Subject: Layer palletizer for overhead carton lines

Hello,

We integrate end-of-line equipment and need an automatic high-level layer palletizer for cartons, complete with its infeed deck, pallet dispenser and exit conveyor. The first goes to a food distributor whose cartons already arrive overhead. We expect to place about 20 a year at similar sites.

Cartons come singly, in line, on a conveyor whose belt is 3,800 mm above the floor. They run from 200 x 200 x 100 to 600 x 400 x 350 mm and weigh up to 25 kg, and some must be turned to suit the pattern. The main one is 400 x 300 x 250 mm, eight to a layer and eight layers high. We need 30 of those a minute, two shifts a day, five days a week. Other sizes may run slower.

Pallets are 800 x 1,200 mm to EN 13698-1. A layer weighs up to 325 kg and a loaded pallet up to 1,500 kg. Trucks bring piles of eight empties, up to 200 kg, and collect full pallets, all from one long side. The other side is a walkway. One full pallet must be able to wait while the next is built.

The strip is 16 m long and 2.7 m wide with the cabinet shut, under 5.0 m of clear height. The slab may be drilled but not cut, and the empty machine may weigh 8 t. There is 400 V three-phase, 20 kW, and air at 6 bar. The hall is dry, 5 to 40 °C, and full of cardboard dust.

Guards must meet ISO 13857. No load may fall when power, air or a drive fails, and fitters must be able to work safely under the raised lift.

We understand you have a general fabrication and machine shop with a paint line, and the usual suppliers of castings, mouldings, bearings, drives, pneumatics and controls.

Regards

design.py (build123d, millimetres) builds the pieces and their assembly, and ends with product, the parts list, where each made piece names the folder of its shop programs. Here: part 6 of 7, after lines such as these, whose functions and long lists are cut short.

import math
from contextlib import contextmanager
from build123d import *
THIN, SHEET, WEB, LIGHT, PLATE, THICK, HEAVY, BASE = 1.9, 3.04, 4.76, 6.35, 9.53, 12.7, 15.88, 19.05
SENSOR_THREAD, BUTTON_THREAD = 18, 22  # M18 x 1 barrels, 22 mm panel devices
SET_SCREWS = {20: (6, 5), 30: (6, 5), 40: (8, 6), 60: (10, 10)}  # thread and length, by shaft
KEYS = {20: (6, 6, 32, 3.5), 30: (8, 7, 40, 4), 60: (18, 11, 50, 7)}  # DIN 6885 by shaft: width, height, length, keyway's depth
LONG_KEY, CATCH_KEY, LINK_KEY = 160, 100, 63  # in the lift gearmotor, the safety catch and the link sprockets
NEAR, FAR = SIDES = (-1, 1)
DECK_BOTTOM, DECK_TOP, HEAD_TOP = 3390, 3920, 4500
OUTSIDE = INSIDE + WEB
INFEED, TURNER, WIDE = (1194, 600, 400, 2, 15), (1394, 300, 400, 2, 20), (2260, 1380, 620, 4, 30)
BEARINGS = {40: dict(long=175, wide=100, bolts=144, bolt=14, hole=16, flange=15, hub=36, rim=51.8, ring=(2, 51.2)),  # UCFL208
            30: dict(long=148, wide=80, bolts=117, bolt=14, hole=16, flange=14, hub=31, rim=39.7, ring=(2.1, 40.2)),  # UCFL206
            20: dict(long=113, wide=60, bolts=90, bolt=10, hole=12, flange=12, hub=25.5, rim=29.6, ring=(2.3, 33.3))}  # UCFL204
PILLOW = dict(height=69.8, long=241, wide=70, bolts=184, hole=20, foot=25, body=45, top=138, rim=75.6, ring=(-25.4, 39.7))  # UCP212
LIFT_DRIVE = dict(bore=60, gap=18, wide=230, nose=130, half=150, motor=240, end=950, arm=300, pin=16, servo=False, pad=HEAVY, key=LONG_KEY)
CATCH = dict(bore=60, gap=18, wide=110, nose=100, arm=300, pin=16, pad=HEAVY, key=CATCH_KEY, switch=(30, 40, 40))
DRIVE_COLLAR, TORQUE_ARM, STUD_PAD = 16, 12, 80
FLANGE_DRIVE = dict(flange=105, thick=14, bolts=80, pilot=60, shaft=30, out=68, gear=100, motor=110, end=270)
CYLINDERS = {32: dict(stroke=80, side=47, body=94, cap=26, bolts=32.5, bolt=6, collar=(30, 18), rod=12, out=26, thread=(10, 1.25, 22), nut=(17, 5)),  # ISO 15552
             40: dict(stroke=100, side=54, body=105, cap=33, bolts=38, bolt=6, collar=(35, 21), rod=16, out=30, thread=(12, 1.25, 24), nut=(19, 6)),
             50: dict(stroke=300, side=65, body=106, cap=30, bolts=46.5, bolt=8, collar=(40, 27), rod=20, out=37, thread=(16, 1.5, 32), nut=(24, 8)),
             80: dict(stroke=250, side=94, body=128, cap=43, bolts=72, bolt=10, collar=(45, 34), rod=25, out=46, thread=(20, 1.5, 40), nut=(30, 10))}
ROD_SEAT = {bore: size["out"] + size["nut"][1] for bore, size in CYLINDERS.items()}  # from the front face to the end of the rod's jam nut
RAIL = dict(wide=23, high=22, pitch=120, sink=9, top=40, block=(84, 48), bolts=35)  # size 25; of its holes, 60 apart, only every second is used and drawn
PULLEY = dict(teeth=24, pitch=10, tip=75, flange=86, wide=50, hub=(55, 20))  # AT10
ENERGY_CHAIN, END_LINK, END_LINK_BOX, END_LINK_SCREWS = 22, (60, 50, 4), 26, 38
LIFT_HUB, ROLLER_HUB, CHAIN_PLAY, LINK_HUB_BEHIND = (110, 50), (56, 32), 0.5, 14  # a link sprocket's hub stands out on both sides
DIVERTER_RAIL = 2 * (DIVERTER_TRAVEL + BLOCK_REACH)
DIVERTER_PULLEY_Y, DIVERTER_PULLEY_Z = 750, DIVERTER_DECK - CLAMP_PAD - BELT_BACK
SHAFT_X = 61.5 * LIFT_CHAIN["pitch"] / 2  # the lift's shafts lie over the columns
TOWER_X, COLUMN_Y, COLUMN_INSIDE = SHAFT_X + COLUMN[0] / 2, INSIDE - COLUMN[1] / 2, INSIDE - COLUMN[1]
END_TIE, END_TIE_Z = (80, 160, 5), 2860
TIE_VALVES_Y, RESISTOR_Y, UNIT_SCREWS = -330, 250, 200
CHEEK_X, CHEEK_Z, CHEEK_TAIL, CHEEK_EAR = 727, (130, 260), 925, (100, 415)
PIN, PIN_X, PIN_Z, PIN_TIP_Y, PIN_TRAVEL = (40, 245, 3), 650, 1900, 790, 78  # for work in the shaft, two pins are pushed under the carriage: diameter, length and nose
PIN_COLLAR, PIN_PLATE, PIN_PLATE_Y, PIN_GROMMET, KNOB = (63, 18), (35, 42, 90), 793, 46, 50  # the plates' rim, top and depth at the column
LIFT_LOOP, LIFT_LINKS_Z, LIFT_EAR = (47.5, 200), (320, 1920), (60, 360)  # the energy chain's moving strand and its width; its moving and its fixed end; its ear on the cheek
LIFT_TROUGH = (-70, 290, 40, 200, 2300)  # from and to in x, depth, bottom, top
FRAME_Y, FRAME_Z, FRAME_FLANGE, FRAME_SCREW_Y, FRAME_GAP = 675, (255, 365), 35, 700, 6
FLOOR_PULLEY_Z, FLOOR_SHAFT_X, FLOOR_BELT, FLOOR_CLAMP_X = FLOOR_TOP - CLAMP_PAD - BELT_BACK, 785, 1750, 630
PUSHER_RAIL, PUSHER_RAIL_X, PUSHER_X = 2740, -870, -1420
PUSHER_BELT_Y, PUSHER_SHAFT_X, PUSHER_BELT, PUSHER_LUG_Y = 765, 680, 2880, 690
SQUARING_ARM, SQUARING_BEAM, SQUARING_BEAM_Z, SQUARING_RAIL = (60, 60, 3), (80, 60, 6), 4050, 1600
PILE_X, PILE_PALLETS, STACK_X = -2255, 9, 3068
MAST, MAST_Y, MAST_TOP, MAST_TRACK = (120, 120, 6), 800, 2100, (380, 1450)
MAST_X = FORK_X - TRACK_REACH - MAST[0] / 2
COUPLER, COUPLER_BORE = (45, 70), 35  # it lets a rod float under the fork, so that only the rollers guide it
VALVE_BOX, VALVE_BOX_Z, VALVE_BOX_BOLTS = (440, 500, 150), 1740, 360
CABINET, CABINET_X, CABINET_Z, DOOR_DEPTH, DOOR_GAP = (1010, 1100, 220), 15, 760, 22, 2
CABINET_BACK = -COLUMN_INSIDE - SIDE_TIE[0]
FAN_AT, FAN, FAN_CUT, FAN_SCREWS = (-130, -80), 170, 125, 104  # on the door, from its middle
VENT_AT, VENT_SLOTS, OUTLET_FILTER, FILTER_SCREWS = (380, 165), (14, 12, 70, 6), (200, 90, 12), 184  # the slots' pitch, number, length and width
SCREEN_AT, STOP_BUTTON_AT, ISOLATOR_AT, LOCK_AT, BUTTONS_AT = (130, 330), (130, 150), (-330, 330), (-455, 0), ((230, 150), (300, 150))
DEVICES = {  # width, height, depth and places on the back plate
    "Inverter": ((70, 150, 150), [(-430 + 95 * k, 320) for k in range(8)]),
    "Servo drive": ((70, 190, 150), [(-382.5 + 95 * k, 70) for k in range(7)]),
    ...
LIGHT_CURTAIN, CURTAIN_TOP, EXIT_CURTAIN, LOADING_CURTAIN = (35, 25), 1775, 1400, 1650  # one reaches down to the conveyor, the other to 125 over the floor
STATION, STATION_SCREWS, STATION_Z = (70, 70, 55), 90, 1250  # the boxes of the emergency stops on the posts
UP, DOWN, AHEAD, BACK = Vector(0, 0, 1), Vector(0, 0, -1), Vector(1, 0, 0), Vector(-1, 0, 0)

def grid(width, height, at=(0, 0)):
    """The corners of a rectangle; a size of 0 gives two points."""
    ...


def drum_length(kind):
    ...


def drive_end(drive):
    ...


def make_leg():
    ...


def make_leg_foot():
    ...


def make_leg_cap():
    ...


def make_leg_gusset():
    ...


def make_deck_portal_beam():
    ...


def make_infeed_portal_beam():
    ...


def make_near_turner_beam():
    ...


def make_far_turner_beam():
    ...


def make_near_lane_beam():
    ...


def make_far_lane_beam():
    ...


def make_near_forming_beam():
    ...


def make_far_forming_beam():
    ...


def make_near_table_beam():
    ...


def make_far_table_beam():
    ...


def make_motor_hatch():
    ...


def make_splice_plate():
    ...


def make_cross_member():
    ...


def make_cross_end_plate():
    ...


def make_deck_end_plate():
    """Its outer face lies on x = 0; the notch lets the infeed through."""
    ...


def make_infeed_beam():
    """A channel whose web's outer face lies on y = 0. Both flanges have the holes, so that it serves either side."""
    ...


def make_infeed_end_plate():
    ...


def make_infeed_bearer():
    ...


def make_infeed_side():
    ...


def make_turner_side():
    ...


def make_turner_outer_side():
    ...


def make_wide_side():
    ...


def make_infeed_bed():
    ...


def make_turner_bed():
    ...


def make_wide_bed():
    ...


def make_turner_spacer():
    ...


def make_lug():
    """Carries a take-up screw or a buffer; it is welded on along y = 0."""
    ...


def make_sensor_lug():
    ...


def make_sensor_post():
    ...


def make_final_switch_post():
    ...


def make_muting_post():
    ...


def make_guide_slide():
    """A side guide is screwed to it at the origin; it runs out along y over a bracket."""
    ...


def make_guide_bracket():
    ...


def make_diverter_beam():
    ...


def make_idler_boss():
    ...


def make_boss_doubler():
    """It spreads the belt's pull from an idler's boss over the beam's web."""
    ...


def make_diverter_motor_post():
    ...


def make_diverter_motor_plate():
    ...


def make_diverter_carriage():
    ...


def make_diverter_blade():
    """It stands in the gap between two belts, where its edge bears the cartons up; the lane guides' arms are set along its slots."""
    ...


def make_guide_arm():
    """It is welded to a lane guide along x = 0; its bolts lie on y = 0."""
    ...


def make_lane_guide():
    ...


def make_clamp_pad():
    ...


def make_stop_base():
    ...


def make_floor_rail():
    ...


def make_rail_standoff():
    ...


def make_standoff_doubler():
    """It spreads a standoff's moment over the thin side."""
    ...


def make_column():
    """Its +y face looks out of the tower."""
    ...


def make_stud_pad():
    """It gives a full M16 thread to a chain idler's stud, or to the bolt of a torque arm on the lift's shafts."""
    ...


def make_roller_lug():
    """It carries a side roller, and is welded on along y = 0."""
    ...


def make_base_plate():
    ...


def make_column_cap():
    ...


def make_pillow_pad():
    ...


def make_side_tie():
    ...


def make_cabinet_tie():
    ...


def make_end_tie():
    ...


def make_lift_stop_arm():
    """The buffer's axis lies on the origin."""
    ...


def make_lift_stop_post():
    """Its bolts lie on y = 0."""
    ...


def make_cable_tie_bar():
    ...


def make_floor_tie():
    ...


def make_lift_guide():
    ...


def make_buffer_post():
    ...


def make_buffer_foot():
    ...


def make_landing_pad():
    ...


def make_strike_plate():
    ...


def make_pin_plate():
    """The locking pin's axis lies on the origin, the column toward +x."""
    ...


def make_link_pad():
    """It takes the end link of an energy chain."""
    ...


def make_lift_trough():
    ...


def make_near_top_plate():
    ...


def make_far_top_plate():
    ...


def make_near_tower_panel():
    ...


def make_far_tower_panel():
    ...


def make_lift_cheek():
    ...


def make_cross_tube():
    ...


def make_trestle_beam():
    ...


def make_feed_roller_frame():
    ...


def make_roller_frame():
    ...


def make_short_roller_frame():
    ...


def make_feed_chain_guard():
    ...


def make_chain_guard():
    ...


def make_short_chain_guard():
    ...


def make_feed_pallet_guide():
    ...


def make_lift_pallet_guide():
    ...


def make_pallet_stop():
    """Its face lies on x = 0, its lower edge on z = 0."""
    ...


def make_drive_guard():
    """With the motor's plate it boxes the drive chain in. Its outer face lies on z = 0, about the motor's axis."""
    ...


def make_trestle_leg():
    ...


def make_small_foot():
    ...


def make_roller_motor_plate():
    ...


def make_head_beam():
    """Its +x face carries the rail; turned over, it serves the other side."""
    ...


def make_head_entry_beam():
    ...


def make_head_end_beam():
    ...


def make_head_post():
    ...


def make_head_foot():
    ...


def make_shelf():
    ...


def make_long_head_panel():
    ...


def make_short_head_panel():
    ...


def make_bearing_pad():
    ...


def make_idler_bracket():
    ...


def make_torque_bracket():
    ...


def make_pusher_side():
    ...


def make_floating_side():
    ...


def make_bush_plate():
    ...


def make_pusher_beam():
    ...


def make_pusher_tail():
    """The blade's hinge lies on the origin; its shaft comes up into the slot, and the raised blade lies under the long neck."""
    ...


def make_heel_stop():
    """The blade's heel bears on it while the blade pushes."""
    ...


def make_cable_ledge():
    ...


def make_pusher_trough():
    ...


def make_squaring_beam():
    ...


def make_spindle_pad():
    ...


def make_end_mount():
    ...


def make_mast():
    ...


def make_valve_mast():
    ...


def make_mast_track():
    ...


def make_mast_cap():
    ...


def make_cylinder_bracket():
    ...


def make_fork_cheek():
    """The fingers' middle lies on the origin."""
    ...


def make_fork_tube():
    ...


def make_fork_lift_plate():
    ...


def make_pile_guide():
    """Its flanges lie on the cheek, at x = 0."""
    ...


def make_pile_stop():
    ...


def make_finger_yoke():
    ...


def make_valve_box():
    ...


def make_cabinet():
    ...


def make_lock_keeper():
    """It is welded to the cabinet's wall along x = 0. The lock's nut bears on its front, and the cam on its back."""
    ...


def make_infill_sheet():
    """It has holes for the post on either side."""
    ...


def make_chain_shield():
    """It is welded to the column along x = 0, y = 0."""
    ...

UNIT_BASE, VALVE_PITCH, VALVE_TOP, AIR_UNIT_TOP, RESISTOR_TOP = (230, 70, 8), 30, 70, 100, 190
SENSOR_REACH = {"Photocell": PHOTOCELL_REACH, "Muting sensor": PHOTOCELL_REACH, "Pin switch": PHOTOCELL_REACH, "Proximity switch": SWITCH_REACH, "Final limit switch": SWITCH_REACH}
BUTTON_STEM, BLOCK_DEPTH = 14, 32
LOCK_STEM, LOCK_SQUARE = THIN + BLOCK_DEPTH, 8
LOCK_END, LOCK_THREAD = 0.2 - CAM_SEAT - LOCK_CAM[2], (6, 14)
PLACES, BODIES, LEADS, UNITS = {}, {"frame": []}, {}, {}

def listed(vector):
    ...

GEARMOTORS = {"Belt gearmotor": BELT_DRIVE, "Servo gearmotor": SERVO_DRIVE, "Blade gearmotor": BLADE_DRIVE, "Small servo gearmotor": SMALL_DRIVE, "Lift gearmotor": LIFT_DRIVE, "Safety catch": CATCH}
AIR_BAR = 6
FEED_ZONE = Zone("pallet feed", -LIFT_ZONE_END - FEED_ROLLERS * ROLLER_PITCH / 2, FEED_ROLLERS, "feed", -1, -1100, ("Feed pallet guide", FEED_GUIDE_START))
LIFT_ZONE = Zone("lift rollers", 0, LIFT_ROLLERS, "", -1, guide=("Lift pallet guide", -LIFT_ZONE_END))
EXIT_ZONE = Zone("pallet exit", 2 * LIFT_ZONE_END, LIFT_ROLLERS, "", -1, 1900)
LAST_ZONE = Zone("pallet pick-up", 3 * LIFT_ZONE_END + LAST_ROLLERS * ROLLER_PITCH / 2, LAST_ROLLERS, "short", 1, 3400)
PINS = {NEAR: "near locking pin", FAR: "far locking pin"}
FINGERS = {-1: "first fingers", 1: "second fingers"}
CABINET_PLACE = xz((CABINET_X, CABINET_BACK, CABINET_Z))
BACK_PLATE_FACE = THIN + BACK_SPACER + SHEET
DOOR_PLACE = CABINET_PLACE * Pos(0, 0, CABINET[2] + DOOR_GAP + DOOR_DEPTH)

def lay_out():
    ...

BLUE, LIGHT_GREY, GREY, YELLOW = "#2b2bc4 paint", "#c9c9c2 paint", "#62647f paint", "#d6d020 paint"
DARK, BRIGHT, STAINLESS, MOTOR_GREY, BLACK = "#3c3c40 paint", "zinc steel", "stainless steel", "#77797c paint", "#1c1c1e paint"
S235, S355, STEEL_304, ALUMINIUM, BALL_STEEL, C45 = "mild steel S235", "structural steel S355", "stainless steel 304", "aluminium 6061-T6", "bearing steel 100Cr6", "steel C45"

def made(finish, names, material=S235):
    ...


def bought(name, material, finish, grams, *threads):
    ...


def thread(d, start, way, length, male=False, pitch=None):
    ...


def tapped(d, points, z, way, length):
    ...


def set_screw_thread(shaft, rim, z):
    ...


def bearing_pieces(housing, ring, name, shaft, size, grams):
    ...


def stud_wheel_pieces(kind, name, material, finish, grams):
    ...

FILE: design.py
def gearmotor_pieces(kind, name, finish, grams):
    if size := GEARMOTORS.get(kind):
        housing, output = [], [set_screw_thread(size["bore"], size["bore"] * 1.5, drive_end(size) - DRIVE_COLLAR / 2)]
    else:
        housing, output = tapped(8, grid(FLANGE_DRIVE["bolts"], FLANGE_DRIVE["bolts"]), 0, DOWN, FLANGE_DRIVE["thick"]), []
    return {kind: bought(name, "cast iron" if size in (LIFT_DRIVE, CATCH) else "aluminium A380", finish, grams[0], *housing), kind + " output": bought(name, C45, "steel", grams[1], *output)}


def cylinder_pieces(bore, grams):
    size = CYLINDERS[bore]
    fittings = "pilot-operated check fittings" if bore == 80 else "push-in throttle fittings"
    name = f"ISO 15552 air cylinder {bore} x {size['stroke']}, magnetic piston, with two reed contacts, jam nut and {fittings}, {round(AIR_BAR / 10 * math.pi * bore ** 2 / 4)} N at {AIR_BAR} bar"
    (d, pitch, length), nut = size["thread"], size["nut"][1]
    return {f"Cylinder {bore}": bought(name, ALUMINIUM, "aluminium", grams[0], *tapped(size["bolt"], grid(size["bolts"], size["bolts"]), 0, DOWN, 16)),
            f"Piston rod {bore}": bought(name, STEEL_304, "chrome", grams[1], thread(d, (0, 0, ROD_SEAT[bore]), UP, length - nut, male=True, pitch=pitch))}


def rod_coupler(grams):
    (d, pitch, length), nut = CYLINDERS[80]["thread"], CYLINDERS[80]["nut"][1]
    return bought(f"self-aligning rod coupler M{d} x {pitch}, 10 kN, 2 mm radial play and 4 degrees, with jam nut", C45, BRIGHT, grams,
                  thread(d, (0, 0, 0), UP, COUPLER_BORE, pitch=pitch), thread(d, (0, 0, COUPLER[1] + nut), UP, length - nut, male=True, pitch=pitch))


def door_piece(name, finish, grams, front):
    return bought(name, "PA6-GF30", finish, grams, thread(BUTTON_THREAD, (0, 0, 0), DOWN, BUTTON_STEM, male=front, pitch=1.5))


RAIL_UNIT, SPINDLE_UNIT, ROLLER_UNIT = "profile rail and carriage 25, standard, 26.5 kN", "ball screw 25 x 25, right and left hand, with two nuts", "pallet conveyor roller 89 x 3 with two 08B-1 sprockets of 17 teeth, on sealed ball bearings"
LOCK_UNIT = "quarter-turn cabinet lock 22 mm, with stops and a friction spring"
# Every screw in a tapped hole, every stud and every set screw goes in with medium thread lock.
BOLTS = [(8, 16), (8, 20), (8, 25), (10, 25), (10, 35), (10, 75), (12, 20), (12, 25), (12, 30), (14, 30), (14, 35), (16, 30), (16, 50)]
SOCKET_SCREWS = [(5, 8), (5, 16), (6, 16), (6, 20), (6, 25), (6, 30), (6, 35), (8, 20), (10, 30), (12, 40)]
PIECES = {
    **made(BLUE, "Leg, Leg foot, Leg cap, Leg gusset, Deck portal beam, Infeed portal beam, Near turner beam, Far turner beam, Near lane beam, Far lane beam, Near forming beam, "
                 "Far forming beam, Near table beam, Far table beam, Splice plate, Cross member, Cross end plate, Deck end plate, Infeed beam, Infeed end plate, Infeed bearer"),
    **made(BLUE, "Column, Stud pad, Base plate, Column cap, Pillow pad, Side tie, Cabinet tie, End tie, Floor tie, Lift guide, Buffer post, Lift stop post, Lift stop arm, Cable tie bar, "
                 "Near top plate, Far top plate, Near tower panel, Far tower panel, Floor rail, Rail standoff, Idler boss, Boss doubler, Lug, Sensor lug"),
    **made(BLUE, "Buffer foot, Landing pad, Strike plate, Roller lug, Pin plate, Link pad, Lift trough, Standoff doubler, Motor hatch, Chain shield, Infill sheet, Exit wing, Exit skirt"),
    **made(BLUE, "Lift cheek, Cross tube, Trestle beam, Trestle leg, Small foot, Roller motor plate, Feed roller frame, Roller frame, Short roller frame, "
                 "Feed chain guard, Chain guard, Short chain guard, Drive guard, Feed pallet guide, Lift pallet guide, Pallet stop, Sensor post, Final switch post, Muting post, "
                 "Diverter beam, Diverter motor post, Diverter motor plate, Stop base"),
    **made(BLUE, "Head beam, Head entry beam, Head end beam, Head post, Head foot, Shelf, Long head panel, Short head panel, Bearing pad, Idler bracket, Torque bracket, "
                 "Pusher side, Floating side, Bush plate, Pusher beam, Pusher tail, Heel stop, Clamp pad, Cable ledge, Pusher trough, Squaring beam, Spindle pad, End mount"),
    **made(BLUE, "Mast, Valve mast, Mast track, Mast cap, Cylinder bracket, Fork cheek, Fork tube, Fork lift plate, Pile guide, Pile stop, Finger yoke, Valve box, Cabinet, Lock keeper"),
    **made(LIGHT_GREY, "Infeed side, Turner side, Wide side, Infeed bed, Turner bed, Wide bed, Turner spacer, Turner outer side, Guide bracket, Guide slide, Diverter carriage, Diverter blade, "
                       "Lane guide, Guide arm, Swing guide, Mouth guide, Swing lug, Swing slot, Pin lug, Entry arm, "
                       "Long head guard, Short head guard, Cabinet door"),
    **made(LIGHT_GREY, "Squaring carriage, Nut bracket, Squaring hanger, Squaring arm, Side squaring plate, End yoke, End spacer, End squaring plate, Tongue bar, Blade arm, Blade face, Blade shaft"),
    **made(GREY, "Cable way cover, Guard strip"), **made(DARK, "Side guide, Fence post, Fence post cap"), **made(YELLOW, "Guard post, Post foot, Guard post cap"),
    **made(BRIGHT, "Cable tray, Back plate", "galvanised steel DX51D"),
    **made("steel", "Infeed drum, Turner drum, Wide drum, Drum hub, Turner hub, Floor shaft, Pusher shaft, Lift shaft"),
    **made("steel", "Drum stub, Drum drive stub, Turner shaft, Turner drive shaft, Pulley stub, Floor drive stub, Pusher drive stub, Lift stub, Lift link stub, Lift drive stub, Locking pin", S355),
    **made(STAINLESS, "Table sheet, Table skin, Table rib, Table edge, Floor sheet, Floor rib, Floor carrier, Floor belt arm, Floor roller lug, Stop bar, Stop blade", STEEL_304),
    **made("chrome", "Stop rod, End rod, Finger, Float pin", "hardened shaft steel"),
    **{name: {"folder": folder, "material": S235, "finish": finish}  # the same shapes, coated with other weldments
       for name, folder, finish in (("Take-up lug", "lug", LIGHT_GREY), ("Diverter pad", "clamp_pad", LIGHT_GREY), ("Fence foot", "small_foot", DARK),
                                    ("Arm seat", "cross_end_plate", LIGHT_GREY))},

    **{f"Bolt M{d}x{length}": {"bought": f"ISO4017 M{d}x{length}"} for d, length in BOLTS},
    **{f"Socket screw M{d}x{length}": {"bought": f"ISO4762 M{d}x{length}"} for d, length in SOCKET_SCREWS},
    **{f"Nut M{d}": {"bought": f"ISO4032 M{d}"} for d in (6, 8, 10, 12, 14)},
    **{f"Set screw M{d}x{length}": {"bought": f"ISO4026 M{d}x{length}"} for d, length in SET_SCREWS.values()},
    "Thread lock bolt M10x20": {"bought": "ISO4017 M10x20"}, "Panel screw M6x12": {"bought": "ISO7380 M6x12"},
    "Shoulder screw": bought("shoulder screw 10 x 10, M8, ISO 7379, 12.9", "alloy steel 12.9", "blackened steel", 20.4, thread(8, (0, 0, -2.8), DOWN, 10.2, male=True)),
    **{f"Key {w}x{h}x{length}": bought(f"parallel key DIN 6885 A {w} x {h} x {length}", C45, "steel", round(w * h * length * 0.0075)) for w, h, length, *_ in (*KEYS.values(), *((*KEYS[60][:2], long) for long in (LINK_KEY, CATCH_KEY, LONG_KEY)))},
    "Spacer": bought("spacer sleeve 8.5 x 18 x 15", S235, BRIGHT, 23),
    "Buffer": bought("rubber buffer 40 x 30 with M10 stud", "rubber", "black rubber", 70, thread(10, (0, 0, 0), DOWN, 12, male=True)),
    "Landing buffer": bought("rubber buffer 75 x 50 with M12 stud", "rubber", "black rubber", 380, thread(12, (0, 0, 0), DOWN, 18, male=True)),
    "Pin collar": bought("set collar DIN 705 A 40", S235, BRIGHT, 260, set_screw_thread(PIN[0], PIN_COLLAR[0], 0)),
    "Knob": bought("ball knob 50 with M10 stud", "PA6-GF30", "#26262a plastic", 90, thread(10, (0, 0, 0), DOWN, 16, male=True)),
    "Pin grommet": bought("rubber grommet 40 for 3 mm sheet", "rubber EPDM", "black rubber", 8),

    **bearing_pieces("Flange bearing 30", "Bearing ring 30", "oval flanged bearing unit UCFL206, shaft 30", 30, BEARINGS[30], (700, 200)),
    **bearing_pieces("Flange bearing 40", "Bearing ring 40", "oval flanged bearing unit UCFL208, shaft 40", 40, BEARINGS[40], (1320, 280)),
    **bearing_pieces("Flange bearing 20", "Bearing ring 20", "oval flanged bearing unit UCFL204, shaft 20", 20, BEARINGS[20], (360, 90)),
    **bearing_pieces("Pillow block", "Pillow ring", "pillow block bearing unit UCP212, shaft 60", 60, PILLOW, (3900, 900)),
    "Guide bush": bought("linear ball bush 25 with square flange, long, LMK25L", BALL_STEEL, "steel", 560),
    **{kind: bought(RAIL_UNIT, BALL_STEEL, "steel", round(3.2 * length)) for kind, length in (("Diverter rail", DIVERTER_RAIL), ("Pusher rail", PUSHER_RAIL), ("Squaring rail", SQUARING_RAIL))},
    "Rail block": bought(RAIL_UNIT, BALL_STEEL, "steel", 510, *tapped(6, grid(RAIL["bolts"], RAIL["bolts"]), RAIL["top"], DOWN, 10)),
    **stud_wheel_pieces("Track roller", "track roller 62 x 29 on an M16 stud, sealed", BALL_STEEL, "steel", (200, 600)),
    **stud_wheel_pieces("Side roller", "track roller 35 x 18 on an eccentric M16 stud, sealed", BALL_STEEL, "steel", (80, 85)),
    **stud_wheel_pieces("Idler pulley", "idler pulley AT10, 24 teeth, with ball bearings on an M16 stud", ALUMINIUM, "aluminium", (180, 600)),
    **stud_wheel_pieces("Idler sprocket", "idler sprocket 16B-1, 21 teeth, with a ball bearing on an M16 stud", C45, "steel", (90, 2700)),

    "Infeed belt": bought("rubber conveyor belt 600 x 3, grip top, laced, with two K10 guide strips", "rubber", "#3a3a36 plastic", 5500),
    "Turner belt": bought("rubber conveyor belt 300 x 3, grip top, laced, with two K10 guide strips", "rubber", "#3a3a36 plastic", 3400),
    "Wide belt": bought("rubber conveyor belt 1380 x 3, smooth, laced, with two K10 guide strips", "rubber", "#77766a plastic", 22300),
    **{f"{label} lagging": bought(f"rubber drum lagging 5 thick, 65 Shore A, {drum_length(kind):g} wide", "rubber", "black rubber", round(1.8 * drum_length(kind)))
       for label, kind in (("Infeed", INFEED), ("Turner", TURNER), ("Wide", WIDE))},
    **{kind: bought(f"timing belt 40 AT10 with steel cords, {2 * centres + 240} long", "TPU", "#d8d8d0 plastic", round(0.25 * (2 * centres + 240)))
       for kind, centres in (("Diverter belt", 2 * DIVERTER_PULLEY_Y), ("Floor belt", FLOOR_BELT), ("Pusher belt", PUSHER_BELT))},
    "Drive pulley": bought("timing pulley AT10, 24 teeth, bore 30 with keyway", ALUMINIUM, "aluminium", 570, set_screw_thread(30, PULLEY["hub"][0], PULLEY["hub"][1] / 2)),
    "Belt clamp": bought("clamping and tensioning plate for a 40 AT10 belt", ALUMINIUM, "aluminium", 340),
    "Lift sprocket": bought("sprocket 16B-1, 21 teeth, hardened, bore 60 with keyway", C45, "blackened steel", 4000, set_screw_thread(60, LIFT_HUB[0], LIFT_HUB[1] - 12)),
    "Link sprocket": bought("sprocket 16B-1, 21 teeth, hardened, hub 64 long, bore 60 with keyway", C45, "blackened steel", 4700, set_screw_thread(60, LIFT_HUB[0], LIFT_HUB[1] - 12)),
    "Chain tensioner": bought("spring chain tensioner for 16B-1, with a polyethylene shoe and a slack-chain contact", S235, BRIGHT, 2200),
    "End link": bought("end bracket with strain relief for an energy chain 15 x 15, bend radius 100", "PA6-GF30", "#26262a plastic", 45),
    "Roller sprocket": bought("sprocket 08B-1, 17 teeth, hardened, bore 30 with keyway", C45, "blackened steel", 490, set_screw_thread(30, ROLLER_HUB[0], ROLLER_HUB[1] - 12)),
    "Lift chain": bought("roller chain 16B-1, 288 links, 60 kN", C45, "blackened steel", 19800),
    "Link chain": bought("roller chain 16B-1, 144 links, 60 kN", C45, "blackened steel", 9900),
    "Roller chain": bought("roller chain 08B-1, 32 links, 18 kN", C45, "blackened steel", 280),
    "Drive chain": bought("roller chain 08B-1, 40 links, 18 kN", C45, "blackened steel", 350),
    "Chain anchor": bought("chain anchor for 16B-1, pinned, adjustable", C45, BRIGHT, 1700),
    "Pallet roller": bought(ROLLER_UNIT, S235, BRIGHT, 9600),
    "Roller axle": bought(ROLLER_UNIT, S235, BRIGHT, 3300, *(thread(10, (0, 0, s * FRAME_Y), DOWN * s, 22) for s in SIDES)),
    "Spindle": bought(SPINDLE_UNIT, C45, "steel", 6200), "Ball nut": bought(SPINDLE_UNIT, BALL_STEEL, "steel", 650),

    **gearmotor_pieces("Belt gearmotor", "bevel gear motor 400 V 1.1 kW, 9.3:1, 65 Nm, hollow shaft 30, with encoder and rubber-bushed torque arm", MOTOR_GREY, (22000, 2000)),
    **gearmotor_pieces("Servo gearmotor", "bevel servo gear motor 400 V 2.2 kW, 10:1, 66 Nm, hollow shaft 30, with absolute encoder, 24 V brake 9 Nm and rubber-bushed torque arm", BLACK, (19000, 2000)),
    **gearmotor_pieces("Blade gearmotor", "bevel servo gear motor 400 V 0.75 kW, 40:1, 88 Nm, hollow shaft 30, with absolute encoder, 24 V brake 4 Nm and rubber-bushed torque arm", BLACK, (11000, 1800)),
    **gearmotor_pieces("Small servo gearmotor", "bevel servo gear motor 400 V 0.4 kW, 4:1, 4.8 Nm, hollow shaft 20, with absolute encoder and rubber-bushed torque arm", BLACK, (6200, 800)),
    **gearmotor_pieces("Lift gearmotor", "bevel gear motor 400 V 7.5 kW, 37:1, 1750 Nm, hollow shaft 60, with absolute encoder, spring brake 150 Nm and rubber-bushed torque arm", MOTOR_GREY, (150000, 22000)),
    **gearmotor_pieces("Safety catch", "centrifugal safety catch, 5000 Nm, hollow shaft 60, with damped pawls, trip contact and rubber-bushed torque arm", MOTOR_GREY, (14000, 7000)),
    **gearmotor_pieces("Roller gearmotor", "helical flange gear motor 400 V 0.55 kW, 32:1, 115 Nm, with spring brake 7 Nm and encoder", MOTOR_GREY, (15000, 1300)),
    **gearmotor_pieces("Diverter gearmotor", "planetary servo gear motor 400 V 0.75 kW, 10:1, 22 Nm, with absolute encoder", BLACK, (8500, 1300)),
    **cylinder_pieces(32, (620, 210)), **cylinder_pieces(40, (900, 380)), **cylinder_pieces(50, (1900, 1200)), **cylinder_pieces(80, (4100, 2000)), "Rod coupler": rod_coupler(800),
    "Valve island": bought("valve island 24 V 4 W with three 5/3 solenoid valves, closed centre, and a bus node with inputs", ALUMINIUM, "#26262a plastic", 1400),
    "Air unit": bought("air service unit G1/2: shut-off valve, filter, regulator 6 bar and 24 V safety dump valve", ALUMINIUM, "#26262a plastic", 2100),
    "Brake resistor": bought("brake resistor 47 ohm 2 kW with thermal switch, finned and enclosed", ALUMINIUM, BLACK, 3800),
    **{kind: bought(f"{name}, 24 V PNP, with M12 plug", "brass C360", "chrome", grams, thread(SENSOR_THREAD, (0, 0, 0), DOWN, SENSOR_REACH[kind], male=True, pitch=1)) for kind, name, grams in (
        ("Photocell", "photocell sensor M18, diffuse, 1.5 m", 60), ("Muting sensor", "photocell sensor M18, retro-reflective, 5 m", 60), ("Proximity switch", "inductive proximity sensor M18, 8 mm", 90),
        ("Final limit switch", "inductive safety proximity sensor M18, 8 mm, two channels", 90), ("Pin switch", "short inductive safety proximity sensor M18, 8 mm, two channels", 60))},
    "Reflector": bought("prism reflector 40 x 64", "acrylic", "#b02018 plastic", 20),
    **{f"{kind} {half}": bought(f"safety light curtain sensor {length}, type 4, resolution 14 mm, 24 V, {half}", ALUMINIUM, YELLOW, grams)
       for kind, length, grams in (("Light curtain", EXIT_CURTAIN, 1700), ("Long curtain", LOADING_CURTAIN, 2000)) for half in ("sender", "receiver")},
    "Stop box": bought("enclosure for one 22 mm button, with two contacts, 24 V", "PC-ABS V0", "#d6d020 plastic", 160, thread(BUTTON_THREAD, (0, 0, STATION[2]), DOWN, BUTTON_STEM, pitch=1.5)),

    **{kind: bought(name, "PC-ABS V0", finish, grams) for kind, name, finish, grams in (
        ("Inverter", "frequency inverter drive 400 V 1.1 kW 3.4 A, with safe torque off and brake output", "#3a3c40 plastic", 1300),
        ("Servo drive", "servo drive 400 V 5.5 A, 16 A peak, with safe torque off and brake output", "#3a3c40 plastic", 1900),
        ("Lift inverter", "frequency inverter drive 400 V 7.5 kW 16 A, with safe torque off, brake chopper and brake output", "#3a3c40 plastic", 5200),
        ("Controller", "PLC controller 24 V with 24 inputs, 16 outputs and a fieldbus", "#5a5e66 plastic", 550),
        ("Safety controller", "safety controller 24 V, two channels, with 20 inputs and muting", "#d6c020 plastic", 400),
        ("Brake relay", "safety relay for a motor brake, two channels, 24 V coil", "#d6c020 plastic", 300),
        ("Router", "service router and Ethernet switch 24 V", "#5a5e66 plastic", 300),
        ("Power supply", "power supply 400 V to 24 V 20 A, enclosed", "#9a9ca0 plastic", 1100),
        ("Contactor", "safety contactor 400 V 40 A, 24 V coil", "#5a5e66 plastic", 1000),
        ("Breaker block", "circuit breakers 400 V, 40 A main fuse and six branches", "#d8d8d4 plastic", 2400),
        ("Mains filter", "mains filter 400 V 42 A", "#9a9ca0 plastic", 1700),
        ("Terminal block", "terminal block with earth bar, 48 ways in each of two tiers", "#9a9ca0 plastic", 900))},
    "Touch screen": door_piece("touch screen 4 inch, 22 mm mounting", "#b4b6b4 plastic", 250, True), "Screen module": door_piece("rear module of the touch screen, 24 V 7 W", "#5a5e66 plastic", 250, False),
    "Stop button": door_piece("emergency stop button 22 mm, 40 mm head, twist release", "#b02018 plastic", 40, True), "Push button": door_piece("push button head 22 mm", "#9a9ca0 plastic", 20, True),
    "Contact block": door_piece("contact block 22 mm, two contacts, 24 V", "#3a3c40 plastic", 40, False),
    "Isolator handle": door_piece("lockable handle 22 mm for the main switch", "#9a9ca0 plastic", 70, True), "Isolator": door_piece("main switch 400 V 63 A, three poles", "#5a5e66 plastic", 300, False),
    "Door lock": bought(LOCK_UNIT, "zinc", "chrome", 70, thread(BUTTON_THREAD, (0, 0, 0), DOWN, LOCK_STEM, male=True, pitch=1.5)),
    "Lock spindle": bought(LOCK_UNIT, "zinc", "chrome", 35, thread(LOCK_THREAD[0], (0, 0, LOCK_END), UP, LOCK_THREAD[1])),
    "Lock nut": bought("long nut M22 x 1.5 for the cabinet lock", "zinc", "chrome", 60, thread(BUTTON_THREAD, (0, 0, 0), DOWN, BLOCK_DEPTH, pitch=1.5)),
    "Lock cam": bought("flat cam 36 for an 8 mm square", S235, BRIGHT, 18), "Ring lug": bought("crimp ring terminal M6 for 10 mm2, tinned", "brass C360", "chrome", 6),
    **{kind: bought(f"rubber edge grommet for {wall} mm sheet", "rubber EPDM", "black rubber", grams) for kind, wall, grams in (("Drop grommet", 5, 20), ("Head grommet", 5, 40))},
    **{f"{kind} entry seal": bought("rubber cable entry strip 920 x 64 for 2 mm sheet, to be pierced, IP54", "rubber EPDM", "black rubber", 580) for kind in ("Roof", "Floor")},
    "Door seal": bought("self-adhesive foam seal, angle section 6 x 11", "EPDM foam", "black rubber", 45),
    "Outlet filter": bought("outlet filter 200 x 90 with mat, IP54", "ABS V0", "#3a3c40 plastic", 120, *tapped(6, grid(FILTER_SCREWS, 0), 0, UP, OUTLET_FILTER[2])),
    "Filter fan": bought("filter fan 24 V 12 W, 105 m3/h", "ABS V0", "#3a3c40 plastic", 700, *tapped(6, grid(FAN_SCREWS, FAN_SCREWS), 0, UP, 12)),
    "Hinge pin half": bought("weld-on hinge 16 x 100, half with the pin and a stop at 120 degrees", S235, BLUE, 120), "Hinge eye half": bought("weld-on hinge 16 x 100, half with the eye", S235, LIGHT_GREY, 100),
    "Fence panel": bought("machine guard mesh panel 1125 x 2500, mesh 22 x 200", S235, DARK, 20500), "Short fence panel": bought("machine guard mesh panel 715 x 2500, mesh 22 x 200", S235, DARK, 14700),

    **{kind: {**bought("wooden pallet 800 x 1200, EN 13698-1", "pine", finish, 22000), "prop": True} for kind, finish in (("Pallet", "#4f2f1c paint"), ("New pallet", "#8a7a34 paint"))},
    **{kind: {**bought(name, "card", "#8a6a55 paint", 12000 * count), "prop": True}
       for kind, name, count in (("Carton", "filled carton 400 x 300 x 250", 1), ("Carton row", "row of four filled cartons", 4), ("Carton layer", "layer of eight filled cartons", 8))},
}


# ======================================================================================== cables and hoses
CABLES = []
MAINS, LIFT_LEAD, MOTOR_LEAD, BRANCH, WIRE, SIGNAL, HOSE, AIR_MAIN = 20, 16, 10, 7, 6, 5, 6, 10  # diameters; a wire is one core of 10 mm2
EARTH_COLOUR, PHASES = "#8fb020 plastic", (-1, 0, 1)
DECK_PLANE, HEAD_PLANE, TOWER_PLANE = -925, -905, -886  # three layers of risers behind the near panel
TRAY_BED, FLOOR_BED, INFEED_BED = 3567, 28, 3570


def cable(d, *runs, finish="black rubber"):
    """Each run is a body and the corners of the cable's way on it; a number after x, y or z is one straight move. Between two runs the cable hangs free."""
    through_points = []
    for body, start, *moves in runs:
        corners = [Vector(start)]
        for move in moves:
            corners.append(Vector(*[move.get(axis, old) for axis, old in zip("xyz", corners[-1])]) if isinstance(move, dict) else Vector(move))
        corners = [b for a, b in zip([None, *corners], corners) if a is None or (b - a).length > 0.01]
        ways = [(b - a).normalized() for a, b in zip(corners, corners[1:])]
        points = [(corners[0], ways[0])]
        for corner, before, after in zip(corners[1:], ways, ways[1:]):
            if (cut := 4 * d * math.tan(math.radians(before.get_angle(after)) / 2)) > 0.01:
                points += [(corner - before * cut, before), (corner + after * cut, after)]
        through_points += [[body, listed(point), listed(way)] for point, way in (*points, (corners[-1], ways[-1]))]
    CABLES.append({"d": d, "finish": finish, "through": through_points})


def hose(*runs, d=HOSE):
    cable(d, *runs, finish="#20242c plastic")


def energy_chain(name, body, toward):
    """It loops toward that way from both its end links; gives the links' inner ends, for the lead that runs in it."""
    fixed, moving_end = (LEADS[f"{name} chain's {end} end"] + toward * END_LINK[0] / 2 for end in ("fixed", "moving"))
    # Its links are drawn as one round strand
    cable(ENERGY_CHAIN, ("frame", fixed, fixed + toward * 10), (body, moving_end + toward * 10, moving_end), finish="#26262a plastic")
    return fixed + toward * 10, moving_end + toward * 10


def to(**coordinates):
    return coordinates


def on_top(kind, number, y, off=0):
    """A terminal on the top of a unit in the cabinet."""
    (_, height, _), places = DEVICES[kind]
    return Vector(CABINET_X + places[number][0] + off, y, CABINET_Z + places[number][1] + height / 2)


def on_front(kind, number=0, right=0, up=0):
    (_, _, depth), places = DEVICES[kind]
    return (CABINET_PLACE * Pos(places[number][0] + right, places[number][1] + up, BACK_PLATE_FACE + depth)).position


def input_terminal(number, y):
    return on_top("Controller", 0, y, -54 + 7 * number)


def deck_cables():
    """They rise behind the grey strip, pass over the near column, and lie side by side in the tray."""
    def trunk(start, level, lane):
        return "frame", start, to(z=level), to(x=-1100), to(x=-1450, y=lane), to(x=-1550), to(x=-1900, z=TRAY_BED)

    def to_the_infeed(number):
        return to(x=-8080), to(x=-8130, y=-628, z=3575 + 15 * number), to(x=-8280), to(x=-8420, y=-425 - 12 * number, z=INFEED_BED)
    end = LEADS["diverter"]
    cable(MOTOR_LEAD, ("frame", on_top("Servo drive", 0, DECK_PLANE), to(z=3442), to(x=-1100), to(x=-1400, y=-900), to(x=end.X + 400), to(x=end.X + 200, y=end.Y, z=end.Z), end))
    for name, source, level, lane in (("forming belt", ("Inverter", 0), 3430, -849), ("lane belt", ("Inverter", 1), 3454, -860), ("near turner belt", ("Servo drive", 1), 3466, -871)):
        end = LEADS[name]
        cable(MOTOR_LEAD, (*trunk(on_top(*source, DECK_PLANE), level, lane), to(x=end.X - 220), to(y=end.Y, z=end.Z), end) if abs(end.Y - lane) < 50 else
              (*trunk(on_top(*source, DECK_PLANE), level, lane), to(x=end.X - 220), to(z=end.Z), to(y=end.Y), end))
    end = LEADS["far turner belt"]
    cable(MOTOR_LEAD, (*trunk(on_top("Servo drive", 2, DECK_PLANE), 3490, -882), to(x=end.X + 220), to(z=3650), to(y=-720), to(z=3520), to(y=end.Y), to(z=end.Z), end))
    for number, (name, level, lane) in enumerate((("gapping belt", 3478, -893), ("metering belt", 3502, -904))):
        end = LEADS[name]
        cable(MOTOR_LEAD, (*trunk(on_top("Inverter", 2 + number, DECK_PLANE), level, lane), *to_the_infeed(number), to(x=end.X - 220), to(y=end.Y, z=end.Z), end))
    for number, name in enumerate(("forming belt", "lane belt", "near turner belt", "gapping belt", "metering belt")):
        end, run = LEADS[name + " photocell"], trunk(input_terminal(number, DECK_PLANE), 3512 + 6 * number, -811 - 7 * number)
        if number < 2:
            cable(SIGNAL, (*run, to(x=end.X), to(z=end.Z), end))
        elif number == 2:
            cable(SIGNAL, (*run, to(x=end.X), to(z=end.Z + 50), to(y=end.Y - 60), to(z=end.Z), end))
        else:
            cable(SIGNAL, (*run, *to_the_infeed(number - 1), to(x=end.X), to(z=end.Z), end))


def head_cables():
    end = LEADS["pusher"]
    cable(MOTOR_LEAD, ("frame", on_top("Servo drive", 4, HEAD_PLANE), to(z=4325), to(x=745), to(y=end.Y - 160), to(x=end.X - 55), to(y=end.Y, z=end.Z), end))
    end = LEADS["side plates"]
    cable(MOTOR_LEAD, ("frame", on_top("Servo drive", 5, HEAD_PLANE), to(z=end.Z), to(x=end.X - 170), to(y=end.Y), end))
    end, (fixed, carried) = LEADS["blade"], energy_chain("pusher", "pusher", BACK)
    cable(MOTOR_LEAD, ("frame", on_top("Servo drive", 3, HEAD_PLANE), to(z=fixed.Z), to(x=-250, y=fixed.Y), fixed),
          ("pusher", carried, to(x=PUSHER_X + 130), to(z=4225), to(y=-660), to(x=PUSHER_X - 100, y=end.Y), to(x=PUSHER_X - 300, z=end.Z), end))

def tower_cables():
    def over_the_column(start, level, drop, z):
        return "frame", start, to(z=level), to(x=drop), to(z=z)
    flank, tie_top = -SHAFT_X - UNIT_BASE[1] / 2, END_TIE_Z + END_TIE[1] / 2
    end = LEADS["floor"]
    cable(MOTOR_LEAD, (*over_the_column(on_top("Servo drive", 6, TOWER_PLANE), 3440, -892, END_TIE_Z), to(y=975), to(x=end.X - 200), to(y=end.Y, z=end.Z), end))
    end = LEADS["lift"]
    cable(LIFT_LEAD, (*over_the_column(on_top("Lift inverter", 0, TOWER_PLANE, 25), 3490, -935, END_TIE_Z), to(y=1000), to(x=end.X + 200), to(y=end.Y, z=end.Z), end))
    cable(MOTOR_LEAD, (*over_the_column(on_top("Lift inverter", 0, TOWER_PLANE, -25), 3470, -916, tie_top + 80), to(y=RESISTOR_Y), to(x=flank)))
    cable(SIGNAL, (*over_the_column(input_terminal(0, TOWER_PLANE), 3455, -903, tie_top + 30), to(y=TIE_VALVES_Y - 2 * VALVE_PITCH), to(x=flank)))
    end = LEADS["stack photocell"]
    cable(SIGNAL, ("frame", input_terminal(0, HEAD_PLANE), to(z=end.Z), to(x=220), to(x=160, y=TOWER_PLANE), to(x=end.X), end))
    end = LEADS["upper lift switch"]
    cable(SIGNAL, ("frame", input_terminal(1, HEAD_PLANE), to(z=end.Z), to(x=end.X), end))
    end, (fixed, carried) = LEADS["lift rollers"], energy_chain("lift", "lift", DOWN)
    cable(MOTOR_LEAD, ("frame", on_top("Inverter", 7, TOWER_PLANE), to(z=LIFT_TROUGH[4] + 130), to(x=fixed.X, y=fixed.Y), fixed),
          ("lift", carried, to(z=LIFT_LINKS_Z[0] + 80), to(x=carried.X - 90), to(z=CHEEK_Z[0] - 20), to(y=end.Y - 300), to(x=-300), to(x=end.X, z=end.Z), end))


def floor_terminals(y, numbers):
    (_, height, _), [(middle, level)] = DEVICES["Terminal block"]
    return (Vector(CABINET_X + middle + 16 * k, y, CABINET_Z + level - height / 2) for k in numbers)


def floor_cables():
    """They leave the terminals downward, and lie on the floor between the conveyors' feet."""
    starts = floor_terminals(-895, range(-7, 9))

    def lane(y, x):
        return "frame", next(starts), to(z=FLOOR_BED), to(y=y), to(x=x)

    def photocell(name, y):
        end = LEADS[name + " photocell"]
        cable(SIGNAL, (*lane(y, end.X), to(y=end.Y - 30), to(z=end.Z), end))

    def curtain(name, y):
        cable(SIGNAL, (*lane(y, LEADS[name].X), to(y=LEADS[name].Y), LEADS[name]))

    def motor(name, y):
        end = LEADS[name]
        cable(MOTOR_LEAD, (*lane(y, end.X), to(y=end.Y - 140), to(y=end.Y - 50, z=end.Z), end))

    end = LEADS["pallet photocell"]
    cable(SIGNAL, ("frame", next(starts), to(z=150), to(x=-650), to(z=end.Z), to(y=end.Y - 23), to(x=end.X), end))
    photocell("pallet feed", -550)
    curtain("loading receiver", -535)
    curtain("loading sender", -520)
    motor("pallet feed", 180)
    for y, x, unit, place in ((200, -1380, "Dispenser valve island", (2 * VALVE_PITCH, 0, VALVE_TOP)), (215, -1365, "Dispenser air unit", (60, 20, AIR_UNIT_TOP))):
        end = (UNITS[unit] * Pos(place)).position
        cable(SIGNAL, (*lane(y, x), to(y=910), to(z=end.Z), to(y=end.Y), end))
    cable(MAINS, ("frame", next(starts), to(z=MAINS / 2), to(y=1150)))
    motor("pallet exit", 180)
    curtain("exit receiver", 165)
    motor("pallet pick-up", 150)
    photocell("pallet pick-up", -520)
    photocell("pallet exit", -535)
    curtain("exit sender", -550)
    end = LEADS["lower lift switch"]
    cable(SIGNAL, ("frame", next(starts), to(z=150), to(x=end.X), to(z=end.Z), end))
    end = LEADS["tower earth"]
    cable(WIRE, ("frame", next(starts), to(z=end.Z - 90), to(y=end.Y), to(z=end.Z), end), finish=EARTH_COLOUR)
    end = (UNITS["Dispenser valve island"] * Pos(2 * VALVE_PITCH, 20, VALVE_TOP)).position
    cable(SIGNAL, ("frame", LEADS["fork switch"], to(y=925), to(x=-1400), to(z=end.Z), to(y=end.Y), end))


def safety_cables():
    """They leave the terminals' second tier, and lie over the others."""
    starts = floor_terminals(-882, (k + 0.5 for k in (-7, -6, -5, -4, -3, -2, 1, 2, 3, 4, 5, 6, 7)))

    def lane(y, x, bed=FLOOR_BED + MOTOR_LEAD):
        return "frame", next(starts), to(z=bed), to(y=y), to(x=x)

    def exit_station(name, y, side):
        """Its cable passes under the wing, beside the post's foot."""
        end = LEADS[name]
        cable(SIGNAL, (*lane(y, 1150), to(y=side * 700), to(y=side * 780, z=10), to(y=end.Y), to(z=60), to(x=end.X), end))
    end = LEADS["loading stop"]  # its cable passes under the fence, and over the post's foot
    cable(SIGNAL, (*lane(-565, -3200), to(x=-3300, z=10), to(x=end.X), to(y=-780), to(y=-860, z=FLOOR_BED + MOTOR_LEAD), to(y=end.Y), end))
    first, onward, second, beside = LEADS["deck stop 1"], LEADS["deck stop 1 onward"], LEADS["deck stop 2"], DECK_BOTTOM + 20
    cable(SIGNAL, (*lane(230, -TOWER_X - 10), to(y=925), to(z=3100), to(x=-1000, y=first.Y, z=3300), to(z=beside), to(x=first.X), first))
    cable(SIGNAL, ("frame", onward, to(z=beside), to(x=second.X), second))
    bend = LEADS[PINS[FAR] + " bend"]
    cable(SIGNAL, (*lane(bend.Y, bend.X + 55), to(z=bend.Z), bend, LEADS[PINS[FAR]]))
    end = LEADS["chain tensioner"]
    cable(SIGNAL, (*lane(end.Y, end.X), end))
    end = LEADS["safety catch"]
    cable(SIGNAL, (*lane(OUTSIDE + SIGNAL, 600, MAINS + SIGNAL / 2), to(z=end.Z - 200), to(x=end.X, y=end.Y, z=end.Z - 60), end))
    exit_station("far exit stop", 135, FAR)
    exit_station("near exit stop", -580, NEAR)
    for name, y in (("muting sensor 2", -565), ("muting sensor 1", -595)):
        bend = LEADS[name + " bend"]
        cable(SIGNAL, (*lane(y, bend.X + 50), to(y=bend.Y), to(x=bend.X), bend, LEADS[name]))
    end = LEADS["lower final switch"]
    cable(SIGNAL, ("frame", next(starts), to(z=end.Z), to(x=end.X), end))
    bend = LEADS[PINS[NEAR] + " bend"]
    cable(SIGNAL, ("frame", next(starts), to(z=130), to(x=bend.X - 55), to(z=bend.Z), bend, LEADS[PINS[NEAR]]))
    end = LEADS["upper final switch"]
    cable(SIGNAL, ("frame", next(starts), to(z=170), to(x=580), to(z=end.Z), to(x=end.X), end))


def cabinet_wiring():
    def link(start, end, depth, d=WIRE):
        cable(d, ("frame", start, to(y=CABINET_BACK - depth), to(x=end.X, z=end.Z), end))

    def over_the_hinge(start, end, d=SIGNAL, **look):
        """Along the door, down a loop beside the hinge, and back across the units."""
        k = next(loops)
        x, high, low = CABINET_X + 400 - 7 * k, CABINET_Z + 95 - 7 * k, CABINET_Z - 235 - 7 * k
        cable(d, ("door", start, to(z=high), to(x=x), to(z=high - 40)), ("frame", (x + 60, CABINET_BACK - 213, low - 60), to(z=low), to(x=end.X), to(z=end.Z), end), **look)

    def from_the_door(place, size, end, off=0, **kind):
        over_the_hinge((DOOR_PLACE * Pos(place[0] + off, place[1] - size / 2, -THIN - BLOCK_DEPTH / 2)).position, end, **kind)
    loops = iter(range(12))
    # 24 V and signals on the door
    from_the_door(SCREEN_AT, 98, on_front("Router"), -45)
    from_the_door(STOP_BUTTON_AT, 42, on_front("Safety controller", up=-5))
    for k, place in enumerate(BUTTONS_AT):
        from_the_door(place, 42, on_front("Controller", right=80 * k - 50, up=20 * k + 15))
    over_the_hinge((DOOR_PLACE * Pos(FAN_AT[0], FAN_AT[1] + FAN_CUT / 2 - 1, -THIN - BLOCK_DEPTH / 2)).position, on_front("Power supply", up=45))
    # 40 A: terminals, main switch, main breaker, filter, both contactors, and back to the branch breakers
    for k in PHASES:
        from_the_door(ISOLATOR_AT, 80, on_front("Terminal block", right=10 * k - 110), 10 * k - 18, d=WIRE)
        from_the_door(ISOLATOR_AT, 80, on_front("Breaker block", right=18 * k + 60, up=10), 10 * k + 18, d=WIRE)
        link(on_front("Breaker block", right=18 * k + 60, up=-25), on_front("Mains filter", right=18 * k, up=-50), 137 + 7 * k)
        link(on_front("Mains filter", right=15 * k, up=50), on_front("Contactor", 0, 15 * k, -40), 165)
        link(on_front("Contactor", 0, 15 * k, 35), on_front("Contactor", 1, 15 * k, 35), 170 + 7 * k)
        link(on_front("Contactor", 1, 15 * k, -40), on_front("Breaker block", right=15 * k + 125, up=20), 180 + 7 * k)
    # The branches, and the bus from drive to drive
    bus = on_front("Router", up=35)
    for kind, right in (("Servo drive", -130), ("Inverter", -150)):
        row = range(len(DEVICES[kind][1]))
        for start, number in zip((on_front("Breaker block", right=right), *(on_front(kind, k, 15, 20) for k in row)), row):
            link(start, on_front(kind, number, -15, 20), 200, BRANCH)
        for number in row[::-1] if kind == "Servo drive" else row:
            link(bus, on_front(kind, number, up=-15), 195, SIGNAL)
            bus = on_front(kind, number, up=-30)
    lift_foot = on_top("Lift inverter", 0, CABINET_BACK - 195) + DOWN * DEVICES["Lift inverter"][0][1]
    cable(SIGNAL, ("frame", bus, to(y=lift_foot.Y), to(x=lift_foot.X - DEVICES["Lift inverter"][0][0] / 2)))
    cable(MOTOR_LEAD, ("frame", on_front("Breaker block", up=-10), to(y=lift_foot.Y), to(x=lift_foot.X, z=CABINET_Z), lift_foot))
    link(on_front("Breaker block", right=-30), on_front("Power supply", up=-45), 165)
    # 24 V, inputs and the stop circuit
    link(on_front("Power supply", right=-20), on_front("Safety controller", up=30), 165)
    link(on_front("Power supply", right=20, up=20), on_front("Controller", right=-50), 165)
    link(on_front("Controller", right=-50, up=-30), on_front("Router", up=-30), 145)
    link(on_front("Controller", right=40, up=-30), on_front("Terminal block", right=100), 125)
    link(on_front("Terminal block", right=-70), on_front("Safety controller", right=-20, up=-38), 160, SIGNAL)
    for k in range(2):
        link(on_front("Safety controller", right=20 * k, up=-38), on_front("Contactor", k), 188 - 6 * k, SIGNAL)
    for k in range(3):
        link(on_front("Inverter", 4 + k, up=-55), on_front("Terminal block", right=30 * k - 30), 208)
    # Safe torque off goes from drive to drive, and the lift's brake line runs through its relay
    for kind, right in (("Servo drive", 10), ("Inverter", -25)):
        start = on_front("Safety controller", right=right, up=42)
        for number in range(len(DEVICES[kind][1])):
            link(start, on_front(kind, number, -25, 50), 192, SIGNAL)
            start = on_front(kind, number, 25, 50)
    cable(SIGNAL, ("frame", start, to(y=lift_foot.Y), to(x=lift_foot.X - DEVICES["Lift inverter"][0][0] / 2)))
    link(on_front("Safety controller", right=20, up=-20), on_front("Brake relay", up=-20), 174, SIGNAL)
    cable(BRANCH, ("frame", on_front("Brake relay", up=-40), to(y=lift_foot.Y), to(x=lift_foot.X - 30, z=CABINET_Z), to(z=lift_foot.Z)))
    # Earth, from the bar to the door and to the cabinet
    over_the_hinge(LEADS["door earth"], on_front("Terminal block", right=45), WIRE, finish=EARTH_COLOUR)
    end = LEADS["cabinet earth"]
    cable(WIRE, ("frame", on_front("Terminal block", right=60), to(y=end.Y + 35), to(z=end.Z), end), finish=EARTH_COLOUR)


def port(unit, along, beside=0):
    return (UNITS[unit] * Pos(along, beside, AIR_UNIT_TOP if "air" in unit else VALVE_TOP)).position


def air_lines():
    behind, clear = 900, PILE_X + MAST_X + MAST[0] / 2 + VALVE_BOX[2] + 25  # behind the masts, and clear of the valve box
    inlet, feed = port("Dispenser air unit", 60, -15), port("Valve island", -2 * VALVE_PITCH)
    hose(("frame", (-1330, 1150, AIR_MAIN / 2), to(y=behind), to(z=inlet.Z), to(y=inlet.Y), inlet), d=AIR_MAIN)
    hose(("frame", port("Dispenser air unit", -60), to(x=clear), to(z=port("Dispenser valve island", 0).Z), port("Dispenser valve island", -2 * VALVE_PITCH)), d=AIR_MAIN)
    hose(("frame", port("Dispenser air unit", -20), to(x=clear + 60), to(y=behind - 20), to(x=-960), to(z=3120), to(y=feed.Y), to(x=feed.X), feed), d=AIR_MAIN)
    users = ("second fork front", "first fork front", "second fork rear", "first fork rear", "first fingers front", "first fingers rear", "second fingers front", "second fingers rear")
    for k, name in enumerate(users):
        end = LEADS[name]
        down = ("frame", port("Dispenser valve island", VALVE_PITCH * (1 - min(k // 2, 2)), 7 * k - 24.5), to(x=clear + 9 * k), to(y=behind))
        if k < 4:
            hose((*down, to(z=end.Z - 60 * (k % 2)), to(x=end.X), to(z=end.Z), end))
        else:  # a loop lets the fork and the fingers move
            hose((*down, to(z=400 - 12 * k), to(x=end.X if k < 6 else end.X + 240), to(z=700)), (name.rsplit(" ", 1)[0], end + UP * 100, end))
    for k, name in enumerate(("near stop front", "near stop rear", "far stop front", "far stop rear")):
        start, end = port("Valve island", -VALVE_PITCH + (-9, 0, 9, 21)[k]), LEADS[name]
        y = start.Y if k < 2 else end.Y - 50 - 10 * (k - 2)
        hose(("frame", start, to(z=3430 + 10 * k), to(x=-2000 - 10 * k), to(y=y), to(x=end.X + 70 * (k % 2)), to(x=end.X, z=end.Z), end))
    for k, name in enumerate(("end plate front", "end plate rear")):
        start, end = port("Valve island", VALVE_PITCH + 10 * k - 5), LEADS[name]
        hose(("frame", start, to(z=3160 + 12 * k), to(x=-962 - 12 * k), to(y=HEAD_PLANE), to(z=3600 + 12 * k), to(x=-130 - 15 * k), to(z=4003), to(y=-840 + 15 * k), to(x=end.X),
              to(y=end.Y - 130), to(y=end.Y - 50, z=end.Z), end))


def cylinder_switches():
    """One cable from each cylinder's two end switches runs beside its hoses to the valve island's inputs."""
    for k, name in enumerate(("first fork", "second fork", *FINGERS.values())):
        end = LEADS[name + " switches"]
        down = "frame", port("Dispenser valve island", 2 * VALVE_PITCH + 9, 7 * k - 28), to(x=-1540 + 9 * k), to(y=935)
        if k < 2:
            cable(SIGNAL, (*down, to(z=end.Z + 60 * k), to(x=end.X + 60 * k), to(x=end.X, z=end.Z), end))
        else:
            cable(SIGNAL, (*down, to(z=400 - 12 * k), to(x=end.X + 240 * (k - 2)), to(z=700)), (name, end + UP * 100, end))
    for k, name in enumerate(("near stop", "far stop")):
        start, end = port("Valve island", 2 * VALVE_PITCH + 9 * k - 9), LEADS[name + " switches"]
        cable(SIGNAL, ("frame", start, to(z=3420 + 10 * k), to(x=-2040 - 10 * k), to(y=end.Y - 70 if k else start.Y), to(x=end.X + 150), to(x=end.X, z=end.Z), end))
    end = LEADS["end plate switches"]
    cable(SIGNAL, ("frame", port("Valve island", 2 * VALVE_PITCH + 9), to(z=3184), to(x=-986), to(y=HEAD_PLANE), to(z=3624), to(x=-160), to(z=4003), to(y=-810), to(x=end.X),
                   to(y=end.Y - 130), to(y=end.Y - 50, z=end.Z), end))


def wire_up():
    for part in (deck_cables, head_cables, tower_cables, floor_cables, safety_cables, cabinet_wiring, air_lines, cylinder_switches):
        part()


def copies(kind, piece):
    return [place * piece for place in PLACES[kind]]


if __name__ == "__main__":
    lay_out()
    assembly = Compound(children=[
        *copies("Leg", make_leg()),  # Leg
        *copies("Leg foot", make_leg_foot()),  # Leg foot
        *copies("Leg cap", make_leg_cap()),  # Leg cap
        *copies("Leg gusset", make_leg_gusset()),  # Leg gusset
        *copies("Deck portal beam", make_deck_portal_beam()),  # Deck portal beam
        *copies("Infeed portal beam", make_infeed_portal_beam()),  # Infeed portal beam
        *copies("Near turner beam", make_near_turner_beam()),  # Near turner beam
        *copies("Far turner beam", make_far_turner_beam()),  # Far turner beam
        *copies("Near lane beam", make_near_lane_beam()),  # Near lane beam
        *copies("Far lane beam", make_far_lane_beam()),  # Far lane beam
        *copies("Near forming beam", make_near_forming_beam()),  # Near forming beam
        *copies("Far forming beam", make_far_forming_beam()),  # Far forming beam
        *copies("Near table beam", make_near_table_beam()),  # Near table beam
        *copies("Far table beam", make_far_table_beam()),  # Far table beam
        *copies("Splice plate", make_splice_plate()),  # Splice plate
        *copies("Cross member", make_cross_member()),  # Cross member
        *copies("Cross end plate", make_cross_end_plate()),  # Cross end plate
        *copies("Deck end plate", make_deck_end_plate()),  # Deck end plate
        *copies("Infeed beam", make_infeed_beam()),  # Infeed beam
        *copies("Infeed end plate", make_infeed_end_plate()),  # Infeed end plate
        *copies("Infeed bearer", make_infeed_bearer()),  # Infeed bearer
        *copies("Column", make_column()),  # Column
        *copies("Stud pad", make_stud_pad()),  # Stud pad
        *copies("Base plate", make_base_plate()),  # Base plate
        *copies("Column cap", make_column_cap()),  # Column cap
        *copies("Pillow pad", make_pillow_pad()),  # Pillow pad
        *copies("Side tie", make_side_tie()),  # Side tie
        *copies("Cabinet tie", make_cabinet_tie()),  # Cabinet tie
        *copies("End tie", make_end_tie()),  # End tie
        *copies("Floor tie", make_floor_tie()),  # Floor tie
        *copies("Lift guide", make_lift_guide()),  # Lift guide
        *copies("Buffer post", make_buffer_post()),  # Buffer post
        *copies("Lift stop post", make_lift_stop_post()),  # Lift stop post
        *copies("Lift stop arm", make_lift_stop_arm()),  # Lift stop arm
        *copies("Cable tie bar", make_cable_tie_bar()),  # Cable tie bar
        *copies("Near top plate", make_near_top_plate()),  # Near top plate
        *copies("Far top plate", make_far_top_plate()),  # Far top plate
        *copies("Near tower panel", make_near_tower_panel()),  # Near tower panel
        *copies("Far tower panel", make_far_tower_panel()),  # Far tower panel
        *copies("Floor rail", make_floor_rail()),  # Floor rail
        *copies("Rail standoff", make_rail_standoff()),  # Rail standoff
        *copies("Idler boss", make_idler_boss()),  # Idler boss
        *copies("Boss doubler", make_boss_doubler()),  # Boss doubler
        *copies("Lug", make_lug()),  # Lug
        *copies("Sensor lug", make_sensor_lug()),  # Sensor lug
        *copies("Buffer foot", make_buffer_foot()),  # Buffer foot
        *copies("Landing pad", make_landing_pad()),  # Landing pad
        *copies("Strike plate", make_strike_plate()),  # Strike plate
        *copies("Roller lug", make_roller_lug()),  # Roller lug
        *copies("Pin plate", make_pin_plate()),  # Pin plate
        *copies("Link pad", make_link_pad()),  # Link pad
        *copies("Lift trough", make_lift_trough()),  # Lift trough
        *copies("Standoff doubler", make_standoff_doubler()),  # Standoff doubler
        *copies("Motor hatch", make_motor_hatch()),  # Motor hatch
        *copies("Chain shield", make_chain_shield()),  # Chain shield
        *copies("Infill sheet", make_infill_sheet()),  # Infill sheet
        *copies("Lift cheek", make_lift_cheek()),  # Lift cheek
        *copies("Cross tube", make_cross_tube()),  # Cross tube
        *copies("Trestle beam", make_trestle_beam()),  # Trestle beam
        *copies("Trestle leg", make_trestle_leg()),  # Trestle leg
        *copies("Small foot", make_small_foot()),  # Small foot
        *copies("Roller motor plate", make_roller_motor_plate()),  # Roller motor plate
        *copies("Feed roller frame", make_feed_roller_frame()),  # Feed roller frame
        *copies("Roller frame", make_roller_frame()),  # Roller frame
        *copies("Short roller frame", make_short_roller_frame()),  # Short roller frame
        *copies("Feed chain guard", make_feed_chain_guard()),  # Feed chain guard
        *copies("Chain guard", make_chain_guard()),  # Chain guard
        *copies("Short chain guard", make_short_chain_guard()),  # Short chain guard
        *copies("Drive guard", make_drive_guard()),  # Drive guard
        *copies("Feed pallet guide", make_feed_pallet_guide()),  # Feed pallet guide
        *copies("Lift pallet guide", make_lift_pallet_guide()),  # Lift pallet guide
        *copies("Pallet stop", make_pallet_stop()),  # Pallet stop
        *copies("Sensor post", make_sensor_post()),  # Sensor post
        *copies("Final switch post", make_final_switch_post()),  # Final switch post
        *copies("Muting post", make_muting_post()),  # Muting post
        *copies("Diverter beam", make_diverter_beam()),  # Diverter beam
        *copies("Diverter motor post", make_diverter_motor_post()),  # Diverter motor post
        *copies("Diverter motor plate", make_diverter_motor_plate()),  # Diverter motor plate
        *copies("Stop base", make_stop_base()),  # Stop base
        *copies("Head beam", make_head_beam()),  # Head beam
        *copies("Head entry beam", make_head_entry_beam()),  # Head entry beam
        *copies("Head end beam", make_head_end_beam()),  # Head end beam
        *copies("Head post", make_head_post()),  # Head post
        *copies("Head foot", make_head_foot()),  # Head foot
        *copies("Shelf", make_shelf()),  # Shelf
        *copies("Long head panel", make_long_head_panel()),  # Long head panel
        *copies("Short head panel", make_short_head_panel()),  # Short head panel
        *copies("Bearing pad", make_bearing_pad()),  # Bearing pad
        *copies("Idler bracket", make_idler_bracket()),  # Idler bracket
        *copies("Torque bracket", make_torque_bracket()),  # Torque bracket
        *copies("Pusher side", make_pusher_side()),  # Pusher side
        *copies("Floating side", make_floating_side()),  # Floating side
        *copies("Bush plate", make_bush_plate()),  # Bush plate
        *copies("Pusher beam", make_pusher_beam()),  # Pusher beam
        *copies("Pusher tail", make_pusher_tail()),  # Pusher tail
        *copies("Heel stop", make_heel_stop()),  # Heel stop
        *copies("Clamp pad", make_clamp_pad()),  # Clamp pad
        *copies("Cable ledge", make_cable_ledge()),  # Cable ledge
        *copies("Pusher trough", make_pusher_trough()),  # Pusher trough
        *copies("Squaring beam", make_squaring_beam()),  # Squaring beam
        *copies("Spindle pad", make_spindle_pad()),  # Spindle pad
        *copies("End mount", make_end_mount()),  # End mount
        *copies("Mast", make_mast()),  # Mast
        *copies("Valve mast", make_valve_mast()),  # Valve mast
        *copies("Mast track", make_mast_track()),  # Mast track
        *copies("Mast cap", make_mast_cap()),  # Mast cap
        *copies("Cylinder bracket", make_cylinder_bracket()),  # Cylinder bracket
        *copies("Fork cheek", make_fork_cheek()),  # Fork cheek
        *copies("Fork tube", make_fork_tube()),  # Fork tube
        *copies("Fork lift plate", make_fork_lift_plate()),  # Fork lift plate
        *copies("Pile guide", make_pile_guide()),  # Pile guide
        *copies("Pile stop", make_pile_stop()),  # Pile stop
        *copies("Finger yoke", make_finger_yoke()),  # Finger yoke
        *copies("Valve box", make_valve_box()),  # Valve box
        *copies("Cabinet", make_cabinet()),  # Cabinet
        *copies("Lock keeper", make_lock_keeper()),  # Lock keeper
        *copies("Infeed side", make_infeed_side()),  # Infeed side
        *copies("Turner side", make_turner_side()),  # Turner side
        *copies("Turner outer side", make_turner_outer_side()),  # Turner outer side
        *copies("Wide side", make_wide_side()),  # Wide side
        *copies("Infeed bed", make_infeed_bed()),  # Infeed bed
        *copies("Turner bed", make_turner_bed()),  # Turner bed
        *copies("Wide bed", make_wide_bed()),  # Wide bed
        *copies("Turner spacer", make_turner_spacer()),  # Turner spacer
        *copies("Guide bracket", make_guide_bracket()),  # Guide bracket
        *copies("Guide slide", make_guide_slide()),  # Guide slide
        *copies("Diverter carriage", make_diverter_carriage()),  # Diverter carriage
        *copies("Diverter blade", make_diverter_blade()),  # Diverter blade
        *copies("Lane guide", make_lane_guide()),  # Lane guide
        *copies("Guide arm", make_guide_arm()),  # Guide arm
